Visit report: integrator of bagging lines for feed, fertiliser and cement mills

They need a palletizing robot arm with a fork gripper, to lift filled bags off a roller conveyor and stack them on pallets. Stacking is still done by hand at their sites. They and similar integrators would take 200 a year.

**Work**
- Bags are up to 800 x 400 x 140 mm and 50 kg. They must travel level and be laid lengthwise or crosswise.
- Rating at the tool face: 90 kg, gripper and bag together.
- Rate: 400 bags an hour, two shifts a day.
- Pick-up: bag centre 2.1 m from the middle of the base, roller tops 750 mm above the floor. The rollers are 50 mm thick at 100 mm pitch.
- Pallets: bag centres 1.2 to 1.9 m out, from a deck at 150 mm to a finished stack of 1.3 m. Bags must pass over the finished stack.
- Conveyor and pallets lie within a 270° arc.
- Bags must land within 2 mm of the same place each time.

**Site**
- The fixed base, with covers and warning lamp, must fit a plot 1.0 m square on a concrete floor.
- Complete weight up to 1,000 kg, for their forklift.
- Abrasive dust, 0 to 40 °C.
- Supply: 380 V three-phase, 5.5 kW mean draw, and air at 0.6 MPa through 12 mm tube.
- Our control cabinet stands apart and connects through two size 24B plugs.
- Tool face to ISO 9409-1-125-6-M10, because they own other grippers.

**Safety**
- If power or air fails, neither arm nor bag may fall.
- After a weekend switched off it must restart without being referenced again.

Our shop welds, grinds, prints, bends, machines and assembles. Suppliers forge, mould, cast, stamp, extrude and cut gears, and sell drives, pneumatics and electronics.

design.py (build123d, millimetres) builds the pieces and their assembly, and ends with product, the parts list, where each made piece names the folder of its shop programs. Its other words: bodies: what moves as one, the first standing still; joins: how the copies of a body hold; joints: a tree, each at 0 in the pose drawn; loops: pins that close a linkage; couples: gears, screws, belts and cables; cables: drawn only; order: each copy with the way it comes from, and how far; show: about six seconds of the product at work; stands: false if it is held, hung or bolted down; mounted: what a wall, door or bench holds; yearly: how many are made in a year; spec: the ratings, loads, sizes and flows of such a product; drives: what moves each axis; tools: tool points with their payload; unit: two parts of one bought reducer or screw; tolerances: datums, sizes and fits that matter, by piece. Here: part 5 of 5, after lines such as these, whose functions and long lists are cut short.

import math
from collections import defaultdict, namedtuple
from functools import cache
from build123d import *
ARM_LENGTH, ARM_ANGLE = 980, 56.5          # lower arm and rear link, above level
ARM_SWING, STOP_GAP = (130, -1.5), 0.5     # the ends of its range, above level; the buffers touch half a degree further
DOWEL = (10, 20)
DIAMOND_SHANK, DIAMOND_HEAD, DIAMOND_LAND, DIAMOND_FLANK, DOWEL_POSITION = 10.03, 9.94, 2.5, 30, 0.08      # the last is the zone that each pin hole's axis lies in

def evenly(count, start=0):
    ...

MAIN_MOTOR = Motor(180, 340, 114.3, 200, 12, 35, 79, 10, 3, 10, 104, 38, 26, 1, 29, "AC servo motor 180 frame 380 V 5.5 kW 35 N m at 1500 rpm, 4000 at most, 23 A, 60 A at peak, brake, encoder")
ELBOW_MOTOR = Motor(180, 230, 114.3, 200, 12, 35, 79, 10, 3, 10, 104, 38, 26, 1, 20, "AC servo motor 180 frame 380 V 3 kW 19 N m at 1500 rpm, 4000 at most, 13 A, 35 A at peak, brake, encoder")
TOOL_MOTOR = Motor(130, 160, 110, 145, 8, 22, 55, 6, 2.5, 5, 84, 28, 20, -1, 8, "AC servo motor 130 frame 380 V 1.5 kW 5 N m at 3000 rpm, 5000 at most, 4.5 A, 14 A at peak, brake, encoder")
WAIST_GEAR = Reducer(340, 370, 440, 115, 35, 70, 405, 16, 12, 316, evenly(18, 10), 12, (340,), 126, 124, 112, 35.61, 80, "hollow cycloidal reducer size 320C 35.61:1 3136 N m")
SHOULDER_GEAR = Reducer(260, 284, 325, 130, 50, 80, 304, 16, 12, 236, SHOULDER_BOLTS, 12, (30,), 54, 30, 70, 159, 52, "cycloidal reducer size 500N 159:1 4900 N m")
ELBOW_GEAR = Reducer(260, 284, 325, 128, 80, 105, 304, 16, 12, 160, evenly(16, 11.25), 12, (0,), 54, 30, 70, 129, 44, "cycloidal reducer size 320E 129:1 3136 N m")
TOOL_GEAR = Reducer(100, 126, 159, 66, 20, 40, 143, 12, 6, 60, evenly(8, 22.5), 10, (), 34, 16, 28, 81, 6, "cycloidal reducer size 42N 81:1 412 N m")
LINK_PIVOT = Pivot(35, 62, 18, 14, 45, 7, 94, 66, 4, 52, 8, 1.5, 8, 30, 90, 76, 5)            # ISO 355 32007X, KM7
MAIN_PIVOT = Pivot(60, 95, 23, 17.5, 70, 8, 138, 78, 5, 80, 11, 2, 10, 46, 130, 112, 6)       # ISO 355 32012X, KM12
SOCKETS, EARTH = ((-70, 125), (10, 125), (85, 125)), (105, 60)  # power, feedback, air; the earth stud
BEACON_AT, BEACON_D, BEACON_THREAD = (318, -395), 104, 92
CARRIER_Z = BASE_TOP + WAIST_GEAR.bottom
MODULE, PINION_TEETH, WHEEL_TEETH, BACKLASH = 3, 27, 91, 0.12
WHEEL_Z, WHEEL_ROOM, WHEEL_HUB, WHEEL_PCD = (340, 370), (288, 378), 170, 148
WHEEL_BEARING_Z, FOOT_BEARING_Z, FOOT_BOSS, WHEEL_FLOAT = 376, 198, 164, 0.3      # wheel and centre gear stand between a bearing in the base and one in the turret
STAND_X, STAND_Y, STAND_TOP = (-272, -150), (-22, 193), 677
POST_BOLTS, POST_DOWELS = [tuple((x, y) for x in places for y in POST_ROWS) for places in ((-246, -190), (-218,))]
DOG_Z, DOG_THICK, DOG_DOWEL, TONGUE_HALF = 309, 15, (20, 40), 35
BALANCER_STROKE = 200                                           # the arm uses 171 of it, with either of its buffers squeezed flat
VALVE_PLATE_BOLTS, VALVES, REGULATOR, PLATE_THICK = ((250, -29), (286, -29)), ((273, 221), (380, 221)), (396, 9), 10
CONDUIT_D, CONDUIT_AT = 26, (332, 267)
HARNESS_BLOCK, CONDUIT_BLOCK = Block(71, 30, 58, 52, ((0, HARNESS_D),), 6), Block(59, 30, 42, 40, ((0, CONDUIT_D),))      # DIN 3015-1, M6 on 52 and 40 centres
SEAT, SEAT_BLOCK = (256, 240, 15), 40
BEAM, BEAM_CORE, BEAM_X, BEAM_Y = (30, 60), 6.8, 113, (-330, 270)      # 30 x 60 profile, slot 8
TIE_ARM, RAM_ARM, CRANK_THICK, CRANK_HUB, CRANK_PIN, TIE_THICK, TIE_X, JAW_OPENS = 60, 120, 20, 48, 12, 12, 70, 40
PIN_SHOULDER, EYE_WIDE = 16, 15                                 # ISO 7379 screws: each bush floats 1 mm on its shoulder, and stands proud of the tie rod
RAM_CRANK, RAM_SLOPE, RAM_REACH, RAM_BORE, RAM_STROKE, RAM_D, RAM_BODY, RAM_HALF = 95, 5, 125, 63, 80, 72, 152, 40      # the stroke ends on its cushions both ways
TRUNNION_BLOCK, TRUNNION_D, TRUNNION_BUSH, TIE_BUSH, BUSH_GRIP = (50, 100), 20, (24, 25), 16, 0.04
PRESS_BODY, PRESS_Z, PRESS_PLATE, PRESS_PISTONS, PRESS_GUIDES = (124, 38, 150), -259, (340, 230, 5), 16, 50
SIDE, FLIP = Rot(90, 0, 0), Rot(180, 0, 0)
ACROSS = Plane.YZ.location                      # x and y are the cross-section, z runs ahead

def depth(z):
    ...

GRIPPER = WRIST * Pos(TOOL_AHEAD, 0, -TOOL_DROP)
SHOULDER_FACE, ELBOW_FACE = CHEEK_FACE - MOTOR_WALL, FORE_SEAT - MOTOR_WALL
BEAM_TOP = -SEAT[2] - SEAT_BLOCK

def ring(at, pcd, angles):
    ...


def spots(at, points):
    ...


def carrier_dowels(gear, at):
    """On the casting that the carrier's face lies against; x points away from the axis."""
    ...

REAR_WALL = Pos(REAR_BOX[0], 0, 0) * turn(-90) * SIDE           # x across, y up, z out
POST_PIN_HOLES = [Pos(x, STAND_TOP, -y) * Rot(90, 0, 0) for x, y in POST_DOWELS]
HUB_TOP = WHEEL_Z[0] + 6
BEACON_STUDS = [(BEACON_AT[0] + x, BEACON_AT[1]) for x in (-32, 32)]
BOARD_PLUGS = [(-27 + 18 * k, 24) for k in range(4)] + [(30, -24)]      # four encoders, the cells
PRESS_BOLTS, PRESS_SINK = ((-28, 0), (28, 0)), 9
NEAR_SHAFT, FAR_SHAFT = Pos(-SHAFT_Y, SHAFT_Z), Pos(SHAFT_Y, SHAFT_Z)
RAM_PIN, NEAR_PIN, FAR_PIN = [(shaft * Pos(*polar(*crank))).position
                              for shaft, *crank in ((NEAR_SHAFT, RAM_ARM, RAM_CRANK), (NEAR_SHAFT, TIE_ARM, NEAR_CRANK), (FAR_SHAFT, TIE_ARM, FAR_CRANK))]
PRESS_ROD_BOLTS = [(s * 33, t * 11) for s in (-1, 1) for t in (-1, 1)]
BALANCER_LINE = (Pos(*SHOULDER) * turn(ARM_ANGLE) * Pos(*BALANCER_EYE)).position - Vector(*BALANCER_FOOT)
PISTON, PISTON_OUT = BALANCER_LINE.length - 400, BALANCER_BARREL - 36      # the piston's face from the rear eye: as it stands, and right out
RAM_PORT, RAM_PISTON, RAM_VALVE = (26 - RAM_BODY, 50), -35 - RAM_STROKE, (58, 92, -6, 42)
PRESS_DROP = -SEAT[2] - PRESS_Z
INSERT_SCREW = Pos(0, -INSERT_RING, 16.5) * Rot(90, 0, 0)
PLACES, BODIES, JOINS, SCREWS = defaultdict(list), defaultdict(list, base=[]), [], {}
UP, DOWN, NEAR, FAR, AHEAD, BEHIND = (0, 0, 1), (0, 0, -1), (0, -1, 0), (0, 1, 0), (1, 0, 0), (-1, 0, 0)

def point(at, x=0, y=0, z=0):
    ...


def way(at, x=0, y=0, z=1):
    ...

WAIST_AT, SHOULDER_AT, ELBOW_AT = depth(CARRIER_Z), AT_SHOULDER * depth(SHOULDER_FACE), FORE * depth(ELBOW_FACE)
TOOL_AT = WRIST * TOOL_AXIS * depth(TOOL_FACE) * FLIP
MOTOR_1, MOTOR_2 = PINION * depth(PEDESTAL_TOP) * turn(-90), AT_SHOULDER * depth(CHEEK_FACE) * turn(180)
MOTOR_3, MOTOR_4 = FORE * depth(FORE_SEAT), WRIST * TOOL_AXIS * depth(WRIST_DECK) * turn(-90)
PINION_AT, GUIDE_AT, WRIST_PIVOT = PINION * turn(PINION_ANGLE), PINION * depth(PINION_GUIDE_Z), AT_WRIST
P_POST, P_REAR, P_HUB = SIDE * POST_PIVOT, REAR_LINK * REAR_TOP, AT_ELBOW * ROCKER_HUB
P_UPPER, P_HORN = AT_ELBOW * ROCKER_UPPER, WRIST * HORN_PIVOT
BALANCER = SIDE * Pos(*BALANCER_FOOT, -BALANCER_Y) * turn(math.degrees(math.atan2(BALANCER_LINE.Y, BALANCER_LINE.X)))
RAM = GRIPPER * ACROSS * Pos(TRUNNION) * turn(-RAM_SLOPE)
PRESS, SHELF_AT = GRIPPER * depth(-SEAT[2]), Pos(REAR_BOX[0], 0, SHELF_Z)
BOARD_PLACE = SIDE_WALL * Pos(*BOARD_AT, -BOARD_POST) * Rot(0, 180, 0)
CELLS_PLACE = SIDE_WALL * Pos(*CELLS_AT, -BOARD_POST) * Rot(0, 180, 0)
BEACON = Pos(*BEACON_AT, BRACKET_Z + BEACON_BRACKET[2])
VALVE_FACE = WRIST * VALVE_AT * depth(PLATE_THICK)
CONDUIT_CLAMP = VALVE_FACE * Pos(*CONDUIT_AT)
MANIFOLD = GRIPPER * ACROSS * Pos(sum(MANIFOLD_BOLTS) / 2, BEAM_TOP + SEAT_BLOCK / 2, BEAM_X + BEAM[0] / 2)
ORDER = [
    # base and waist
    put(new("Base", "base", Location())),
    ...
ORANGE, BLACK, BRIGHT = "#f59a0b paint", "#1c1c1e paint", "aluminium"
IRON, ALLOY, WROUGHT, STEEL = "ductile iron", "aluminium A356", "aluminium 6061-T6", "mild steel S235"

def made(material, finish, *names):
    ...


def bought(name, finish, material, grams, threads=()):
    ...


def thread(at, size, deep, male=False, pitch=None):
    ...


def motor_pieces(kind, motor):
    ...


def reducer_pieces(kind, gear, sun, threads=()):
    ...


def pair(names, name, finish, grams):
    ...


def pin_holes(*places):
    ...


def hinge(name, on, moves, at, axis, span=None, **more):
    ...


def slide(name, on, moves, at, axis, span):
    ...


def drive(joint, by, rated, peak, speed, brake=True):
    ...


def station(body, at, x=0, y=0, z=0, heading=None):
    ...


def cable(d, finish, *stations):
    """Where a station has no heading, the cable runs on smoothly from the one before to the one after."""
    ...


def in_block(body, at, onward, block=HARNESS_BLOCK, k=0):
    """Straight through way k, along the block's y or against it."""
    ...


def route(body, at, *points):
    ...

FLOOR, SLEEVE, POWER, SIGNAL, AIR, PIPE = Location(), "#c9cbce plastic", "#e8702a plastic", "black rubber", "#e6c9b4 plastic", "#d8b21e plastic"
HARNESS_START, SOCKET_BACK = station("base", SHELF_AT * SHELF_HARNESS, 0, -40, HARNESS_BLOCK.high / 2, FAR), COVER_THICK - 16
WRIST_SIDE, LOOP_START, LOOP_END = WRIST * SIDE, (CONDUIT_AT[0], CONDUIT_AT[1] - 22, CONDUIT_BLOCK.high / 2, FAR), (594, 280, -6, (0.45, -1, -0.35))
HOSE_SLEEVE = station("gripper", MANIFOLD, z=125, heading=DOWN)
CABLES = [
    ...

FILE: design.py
    *[cable(6, PIPE, *route("wrist", VALVE_FACE, (x, y + port, 24, UP), (x, y + port - 26, 64 + port / 2, NEAR), ((x + LOOP_START[0]) / 2, y + port - 66, 40 + port / 2),
                            (LOOP_START[0], y - 50, LOOP_START[2], FAR), LOOP_START)) for x, y in VALVES for port in (-14, -28)],
    # Four 6 mm hoses and the reed switches' lead run through the clamped conduit and on in a spiral wrap; drawn as one
    # The wrap hangs free for 1250 mm, and a whole turn of the tool either way takes 1100.
    cable(CONDUIT_D, SIGNAL, station("wrist", VALVE_FACE, *LOOP_START), *in_block("wrist", CONDUIT_CLAMP, 1, CONDUIT_BLOCK),
          *route("wrist", VALVE_FACE, (372, 364, 21), (462, 400, 20), (546, 364, 14), LOOP_END)),
    cable(15, AIR, *route("wrist", VALVE_FACE, LOOP_END, (692, 118, -230), (770, -56, -475), (738, -170, -460), (620, -224, -255)), HOSE_SLEEVE),
    cable(19, "#e3dc8a plastic", HOSE_SLEEVE, station("gripper", MANIFOLD, z=42, heading=DOWN)),
    # from the manifold to both ends of each cylinder, and to the reed switches
    *[cable(8, AIR, station("gripper", MANIFOLD, x, 15, 10, FAR), *route("gripper", GRIPPER, (130, -140 - k * 12, 30 - k * 12), (54, -215, 42 - k * 14)),
            station("ram", RAM, 14, RAM_VALVE[1] - 9 - k * 16, RAM_VALVE[3] - 12, BEHIND)) for k, x in enumerate((-16, -26))],
    cable(8, AIR, *route("ram", RAM, (0, sum(RAM_VALVE[:2]) / 2, RAM_VALVE[3], UP), (-40, 44, 84), (-95, 6, 90), (RAM_PORT[0], 0, RAM_PORT[1], DOWN))),
    cable(3, SIGNAL, station("gripper", MANIFOLD, -6, 15, 10, FAR), *route("gripper", GRIPPER, (122, -150, 8), (44, -290, 10)), station("ram", RAM, -50, RAM_D / 2 - 2, 0, (-1, 0, -0.5))),
    cable(6, AIR, station("gripper", MANIFOLD, 14, -15, 10, NEAR), *route("gripper", GRIPPER, (146, -45, -100), (108, -16, -128)),
          station("gripper", PRESS, PRESS_BODY[0] / 2, 0, -115, BEHIND)),
    *[cable(d, finish, station("gripper", MANIFOLD, 30, z, 12, AHEAD), station("gripper", GRIPPER, BEAM_X - 8, -10, BEAM_TOP + SEAT_BLOCK / 2 + z, BEHIND),
            station("gripper", PRESS, PRESS_BODY[0] / 2, -6, z - 20, BEHIND)) for d, finish, z in ((6, AIR, 2), (3, SIGNAL, -5))],
    # backup cells, their board and the beacon
    cable(3, "red plastic", station("base", CELLS_PLACE, 10, -20, 30, UP), station("base", CELLS_PLACE, 60, -24, 50), station("base", BOARD_PLACE, *BOARD_PLUGS[4], 9, DOWN)),
    *[cable(3, SIGNAL, station("base", BOARD_PLACE, *plug, 9, UP), station("base", FLOOR, -150, -70 - 4 * k, 134),
            station("base", REAR_WALL, SOCKETS[1][0] + 11, 130 + 4 * k, SOCKET_BACK, UP))
      for k, plug in enumerate(BOARD_PLUGS[:4])],
    cable(5, SIGNAL, station("base", BEACON, -BEACON_D / 2 + 2, 0, 12, BEHIND), *route("base", FLOOR, (190, -384, 16), (150, -330, 5), (120, -240, 5), (-100, -125, 30), (-250, -104, 80)),
          station("base", REAR_WALL, SOCKETS[1][0], 86, SOCKET_BACK, UP)),
]

SEALS = {"Seal 90x115": 70, "Seal 55x110": 100, "Seal 50x68": 22, "Seal 32x47": 11, "Seal 70x95": 42, "Seal 45x62": 17}
INPUT_SEALS = ("Seal 55x110", "Seal 50x68", "Seal 32x47")      # they run at motor speed, next to the motors' heat
RAM_NAME = f"air cylinder bore {RAM_BORE} stroke {RAM_STROKE} with end cushions, trunnions, bushed eye {CRANK_PIN} x {EYE_WIDE}, flow valves and reed switches"
PRESS_NAME = "guided twin air cylinder, two bores of 25, stroke 100, with flow valves and reed switches"

product = {
    "name": "Four-axis palletizing robot with fork gripper",
    "yearly": 200,
    "pieces": {
        **made(IRON, ORANGE, "Base", "Turret", "Link post", "Rocker", "Rear link", "Upper link"),
        **made(ALLOY, ORANGE, "Lower arm", "Forearm", "Wrist housing"),
        **made("alloy steel 42CrMo4", "steel", "Link pin", "Rocker axle"),
        **made("alloy steel 42CrMo4", ORANGE, "Wrist pin"),
        **made("alloy steel 42CrMo4", "blackened steel", "Balancer pin", "Driven jaw shaft", "Far jaw shaft", "Ram crank", "Tie crank"),
        **made("alloy steel 42CrMo4", "steel", "Waist wheel", "Waist pinion"),
        **made("steel C45", "steel", "Link cone spacer", "Rocker cone spacer", "Wrist cone spacer", "Wrist sleeve", "Pinion spacer", "Cable tube"),
        **made("steel C45", ORANGE, "Plate spacer"),
        **made("steel C45", "blackened steel", "Tool flange"),
        **made("stainless steel 304", "stainless steel", "Buffer bracket", "Rating plate"),
        **made("aluminium 5052-H32", BRIGHT, "Tine"),
        **made(STEEL, ORANGE, "Link cap", "Main cap", "Balancer plate", "Waist dog", "Side cover", "Hood", "Beacon bracket"),
        **made(STEEL, BLACK, "Clamp plate", "Valve plate"),
        **made(STEEL, "zinc steel", "Tie rod", "Plug plate", "Cable shelf"),
        **made(WROUGHT, BRIGHT, "Seat plate", "Seat block", "Cross plate", "Swing arm", "Trunnion block", "Rail", "Press plate"),
        **made("aluminium 6063-T6", BRIGHT, "Beam"),
        **made("FR4", "green plastic", "Backup board"),
        **motor_pieces("Main", MAIN_MOTOR), **motor_pieces("Elbow", ELBOW_MOTOR), **motor_pieces("Tool", TOOL_MOTOR),
        **reducer_pieces("Waist", WAIST_GEAR, "Waist centre gear", [thread(at, 8, 14) for at in ring(depth(HUB_TOP - CARRIER_Z), WHEEL_PCD, evenly(8))]),
        **reducer_pieces("Shoulder", SHOULDER_GEAR, "Shoulder input gear"), **reducer_pieces("Elbow", ELBOW_GEAR, "Elbow input gear"),
        **reducer_pieces("Tool", TOOL_GEAR, "Tool input gear"),
        **pair(("Link bearing cup", "Link bearing cone"), "tapered roller bearing 32007X 35 x 62 x 18", "steel", (75, 150)),
        **pair(("Main bearing cup", "Main bearing cone"), "tapered roller bearing 32012X 60 x 95 x 23", "steel", (190, 400)),
        **pair(("Wheel bearing outer", "Wheel bearing inner"), "ball bearing 61822 110 x 140 x 16", "steel", (260, 240)),
        **pair(("Pinion bearing outer", "Pinion bearing inner"), "sealed ball bearing 6211-2RS C3 55 x 100 x 21, greased for life, 4300 rpm", "steel", (310, 300)),
        **pair(("Pinion guide outer", "Pinion guide inner"), "sealed ball bearing 6011-2RS C3 55 x 90 x 18, greased for life, 4500 rpm", "steel", (200, 190)),
        **pair(("Balancer barrel", "Balancer rod"), f"gas spring balancer 15 kN, stroke {BALANCER_STROKE}, with bushed eyes", BLACK, (7500, 3500)),
        "Pillow block": bought("pillow block bearing UCP205", BLACK, "cast iron", 600),
        "Pillow insert": bought("pillow block bearing UCP205", "blackened steel", "steel", 200, [thread(INSERT_SCREW, 5, 5)]),
        **{name: bought(f"radial shaft seal {name[5:]}", "black rubber", "rubber FKM" if name in INPUT_SEALS else "rubber NBR", grams)
           for name, grams in SEALS.items()},
        **{f"{kind} lock nut": bought(f"self-locking shaft nut KM{pivot.journal // 5} M{pivot.journal}x{pivot.pitch}", "steel", "steel", grams,
                                      [thread(depth(pivot.nut_high), pivot.journal, pivot.nut_high, pitch=pivot.pitch)])
           for kind, pivot, grams in (("Link", LINK_PIVOT, 53), ("Main", MAIN_PIVOT, 170))},
        "Jaw cylinder": bought(RAM_NAME, BRIGHT, "aluminium", 1400),
        "Jaw cylinder valve": bought(RAM_NAME, "#44464a plastic", "aluminium", 90),
        "Jaw cylinder rod": bought(RAM_NAME, "chrome", "steel", 640),
        "Press cylinder": bought(PRESS_NAME, BRIGHT, "aluminium", 1100, [thread(at, 8, 18) for at in spots(Location(), PRESS_BOLTS)]),
        "Press rods": bought(PRESS_NAME, "chrome", "steel", 850, [thread(at, 6, 12) for at in spots(depth(-PRESS_DROP) * FLIP, PRESS_ROD_BOLTS)]),
        "Valve body": bought("5/2 solenoid valve G1/4 24 V 3 W with check valve", "#e4e4e0 paint", "aluminium", 140),
        "Valve coil": bought("5/2 solenoid valve G1/4 24 V 3 W with check valve", "#44464a plastic", "PBT", 80),
        "Regulator": bought("air regulator G1/4 with gauge and locking knob, set to 0.6 MPa", "#44464a plastic", "aluminium", 220),
        "Air manifold": bought("air and signal manifold, four ports", BRIGHT, "aluminium", 110),
        "Air inlet": bought("bulkhead push-in union 12 mm M20x1.5", "nickel", "brass", 60, [thread(Location(), 20, 20, True, 1.5)]),
        "Air inlet nut": bought("bulkhead nut M20x1.5", "nickel", "brass", 12, [thread(depth(6), 20, 6, pitch=1.5)]),
        "Bulkhead socket": bought("heavy-duty keyed modular bulkhead connector size 24B 1000 V, contacts to 70 A, with earth contact and cable clamp", "grey paint", "aluminium", 420),
        "Beacon foot": bought("LED beacon 24 V 3 W", "white plastic", "ABS", 180,
                              [thread(depth(36), BEACON_THREAD, 10, pitch=2), *[thread(Pos(x - BEACON_AT[0], 0) * FLIP, 5, 13) for x, _ in BEACON_STUDS]]),
        "Beacon lens": bought("LED beacon 24 V 3 W", "#d0142c plastic", "PC", 130, [thread(depth(36), BEACON_THREAD, 8, True, 2)]),
        "Cell pack": bought("encoder backup battery 3.6 V, two lithium thionyl chloride C cells in a holder with blocking diodes", "black plastic", "ABS", 140),
        "Buffer": bought("polyurethane buffer 32 x 18, 95 Shore A, with M8 stud", "black rubber", "TPU", 28, [thread(Location(), 8, 12, True)]),
        "Jaw buffer": bought("polyurethane buffer 40 x 18 with M8 stud", "black rubber", "TPU", 38, [thread(Location(), 8, 12, True)]),
        # Its steel core keeps the rear stop's travel short, so that the arm halts clear of the link post
        "Arm buffer": bought("polyurethane buffer 50 x 35, 95 Shore A, 4 thick on a steel core, with M8 stud", "black rubber", "TPU", 370, [thread(Location(), 8, 12, True)]),
        "Harness saddle": bought("pipe saddle with split rubber insert for 34 mm", "stainless steel", "steel", 75),
        "Harness block": bought("two-part block clamp DIN 3015-1 33.7 mm, M6 on 52 centres", "black plastic", "PP", 70),
        "Conduit block": bought("two-part block clamp DIN 3015 for 26 mm conduit", "black plastic", "PP", 40),
        "Lead block": bought("two-part cable clamp, two ways of 14 and two of 8", "black plastic", "PP", 40),
        "Tube liner": bought("push-in cable bushing for 75 mm bore, with rounded mouth", "black plastic", "PA6", 42),
        "Shoulder screw": bought(f"shoulder screw ISO 7379 {CRANK_PIN} x {PIN_SHOULDER} M10", "blackened steel", "steel", 39, [thread(Location(), 10, 16, True)]),
        "Trunnion bush": bought("sintered bronze bush ISO 2795 20 x 24 x 25", "bronze", "bronze", 24),
        "Tie rod bush": bought(f"graphite-plugged bronze bush ISO 4379 {CRANK_PIN} x {TIE_BUSH} x {EYE_WIDE}", "bronze", "bronze", 11),
        "Beam washer": bought("heavy washer DIN 7349 8.4 x 21 x 4", "zinc steel", "steel", 9),
        "Plate washer": bought("heavy washer DIN 7349 17 x 40 x 6", "blackened steel", "steel", 48),
        "Shaft key": bought("parallel key DIN 6885 A 8 x 7 x 63", "steel", "steel", 27),
        "Locking sleeve": bought("self-centring keyless shaft clamp 25 x 42, 320 N m", "blackened steel", "steel", 170),
        "Circlip": bought("circlip DIN 471 55 x 2", "blackened steel", "spring steel", 11),
        "Bore cap": bought("end cap seal 47 x 7", "black rubber", "rubber NBR", 14),
        "Washer M12": {"bought": "ISO7089 M12"},      # 300 HV
        **{f"Dowel {d}x{long}": {"bought": f"ISO2338 {d}x{long}"} for d, long in (DOWEL, DOG_DOWEL)},
        "Diamond pin": bought(f"diamond locating pin {DOWEL[0]} x {DOWEL[1]}, hardened and ground, shank s6, head {DIAMOND_HEAD}", "steel", "steel", 10),
        "Grease plug": {"bought": "ISO4026 M10x10"},
        "Grease nipple": bought("grease nipple DIN 71412 A M8x1.25", "zinc steel", "steel", 4, [thread(Location(), 8, 5.5, True)]),
        "Set screw M6x12": {"bought": "ISO4026 M6x12"},
        "Set screw M5x5": {"bought": "ISO4026 M5x5"},
        "Beam cap": bought("end cap with ribbed pegs for 30 x 60 profile", "black plastic", "PA6", 7),
        "Nut M8": {"bought": "ISO4032 M8"},
        "Jam nut M16": {"bought": "ISO4035 M16"},
        "Weld stud": bought("capacitor-discharge weld stud ISO 13918 IT 6 x 10, M3 inside", "copper", "steel", 2, [thread(Location(), 3, 7)]),
        **SCREWS,
    },
    "bodies": dict(BODIES),
    # Screws and nuts go in with medium thread lock, and flanges that shut in grease with liquid gasket; neither is drawn
    "joins": JOINS,
    "tolerances": {
        "Turret": pin_holes(*carrier_dowels(WAIST_GEAR, WAIST_AT), *carrier_dowels(SHOULDER_GEAR, SHOULDER_AT), *spots(depth(STAND_TOP), POST_DOWELS)),
        "Link post": pin_holes(*POST_PIN_HOLES),
        "Forearm": pin_holes(*carrier_dowels(ELBOW_GEAR, depth(ELBOW_FACE))),
        "together": [["Turret", "Waist dog"]],      # both of the dog's dowels take the blow, so both are round, and are reamed through the screwed-on dog
    },
    "joints": [
        hinge("waist", "base", "turret", WAIST_AT, UP, [-160, 160]),
        hinge("shoulder", "turret", "lower arm", SHOULDER_AT, FAR, [ARM_ANGLE - end for end in ARM_SWING], after={"elbow": 35}),      # 40 back to 91.5 forward
        hinge("elbow", "lower arm", "forearm", ELBOW_AT, FAR, [-42, 75]),
        hinge("wrist", "forearm", "wrist", WRIST_PIVOT, FAR),
        hinge("tool", "wrist", "gripper", TOOL_AT, UP, [-360, 360]),
        hinge("rear link", "turret", "rear link", P_POST * depth(30), FAR),
        hinge("rocker", "lower arm", "rocker", P_HUB * depth(36), FAR),
        hinge("upper link", "rocker", "upper link", P_UPPER * depth(30), FAR),
        hinge("balancer", "turret", "balancer", BALANCER, FAR),
        slide("balancer rod", "balancer", "balancer rod", BALANCER * Pos(PISTON, 0), way(BALANCER, 1, 0, 0),
              [round(PISTON_OUT - BALANCER_STROKE - PISTON, 1), round(PISTON_OUT - PISTON, 1)]),
        hinge("waist wheel", "turret", "waist wheel", depth(WHEEL_BEARING_Z + 8), UP),
        hinge("waist rotor", "turret", "waist rotor", MOTOR_1, UP),
        hinge("shoulder rotor", "turret", "shoulder rotor", MOTOR_2, FAR),
        hinge("elbow rotor", "forearm", "elbow rotor", MOTOR_3, FAR),
        hinge("tool rotor", "wrist", "tool rotor", MOTOR_4, UP),
        hinge("near jaw", "gripper", "near jaw", GRIPPER * ACROSS * NEAR_SHAFT, AHEAD),
        hinge("far jaw", "gripper", "far jaw", GRIPPER * ACROSS * FAR_SHAFT, AHEAD),
        hinge("tie rod", "near jaw", "tie rod", GRIPPER * ACROSS * Pos(NEAR_PIN) * depth(TIE_X + PIN_SHOULDER / 2), AHEAD),
        hinge("ram", "gripper", "ram", RAM, AHEAD),
        slide("jaws", "ram", "ram rod", RAM, way(RAM, 1, 0, 0), [0, RAM_STROKE]),
        slide("press", "gripper", "press", PRESS * Pos(PRESS_GUIDES, 0, -100), DOWN, [-15, 85]),
    ],
    "loops": [
        {"between": ["rear link", "rocker"], "at": point(P_REAR, z=30), "axis": FAR},
        {"between": ["upper link", "wrist"], "at": point(P_HORN, z=30), "axis": FAR},
        {"between": ["balancer rod", "lower arm"], "at": point(BALANCER, BALANCER_LINE.length), "axis": FAR},
        {"between": ["ram rod", "near jaw"], "at": point(RAM, RAM_REACH), "axis": AHEAD},
        {"between": ["tie rod", "far jaw"], "at": point(GRIPPER * ACROSS * Pos(FAR_PIN), z=TIE_X + PIN_SHOULDER / 2), "axis": AHEAD},
    ],
    "couples": [
        {"follows": "waist wheel", "drive": "waist", "ratio": WAIST_GEAR.ratio - 1, "between": ["Waist centre gear-1", "Waist reducer crank-1"], "unit": True},
        {"follows": "waist rotor", "drive": "waist wheel", "ratio": -WHEEL_TEETH / PINION_TEETH, "between": ["Waist pinion-1", "Waist wheel-1"]},
        # At the shoulder the carrier stands: the input gear turns the case, through the carrier's cranks and the discs.
        {"follows": "shoulder rotor", "drive": "shoulder", "ratio": 1 - SHOULDER_GEAR.ratio, "between": ["Shoulder input gear-1", "Shoulder reducer case-1"], "unit": True},
        {"follows": "elbow rotor", "drive": "elbow", "ratio": ELBOW_GEAR.ratio - 1, "between": ["Elbow input gear-1", "Elbow reducer crank-1"], "unit": True},
        {"follows": "tool rotor", "drive": "tool", "ratio": TOOL_GEAR.ratio, "between": ["Tool input gear-1", "Tool reducer crank-1"], "unit": True},
    ],
    # Rated: the motor's torque through its gearing at 85%, or the reducer's rating if lower. It holds up to the motor's rated speed,
    # and falls from there to the top speed. Cylinders at 0.6 MPa, pulling and pushing.
    "drives": [
        drive("waist", ["Main motor stator-2", "Main motor rotor-2"], 3130, 7800, 148),
        drive("shoulder", ["Main motor stator-1", "Main motor rotor-1"], 4700, 11800, 148),
        drive("elbow", ["Elbow motor stator-1", "Elbow motor rotor-1"], 2060, 5200, 148),
        drive("tool", ["Tool motor stator-1", "Tool motor rotor-1"], 340, 1020, 299),
        drive("jaws", ["Jaw cylinder-1", "Jaw cylinder rod-1"], 1680, 1870, 300, False),
        drive("press", ["Press cylinder-1", "Press rods-1"], 450, 590, 300, False),
    ],
    "tools": [{"on": "Seat plate-1", "at": point(GRIPPER, z=-370), "payload_kg": 50}],      # a bag; the gripper weighs 38 kg
    "cables": CABLES,
    "order": ORDER,
    "show": [
        {"move": {"jaws": RAM_STROKE, "press": -15}, "seconds": 0.4},
        {"move": {"shoulder": 10, "elbow": 12}, "seconds": 0.8},
        {"move": {"jaws": 0, "press": 40}, "seconds": 0.4},
        {"move": {"shoulder": -35, "elbow": 22}, "seconds": 0.9},
        {"move": {"waist": -110, "tool": 180}, "seconds": 1.3},
        {"move": {"shoulder": 20, "elbow": -18}, "seconds": 0.9},
        {"move": {"jaws": RAM_STROKE, "press": -15}, "seconds": 0.4},
        {"move": {"waist": 0, "shoulder": 0, "elbow": 0, "tool": 0, "jaws": 0, "press": 0}, "seconds": 1.4},
    ],
    "stands": False,
    "mounted": ["Base-1"],
    # The watts are the mean draw at work; the four motors are rated 15.5 kW together.
    "spec": {"grams": 735000, "volts": 380, "watts": 5500, "mates": [["Tool flange-1", "PCD 125"]]},
}
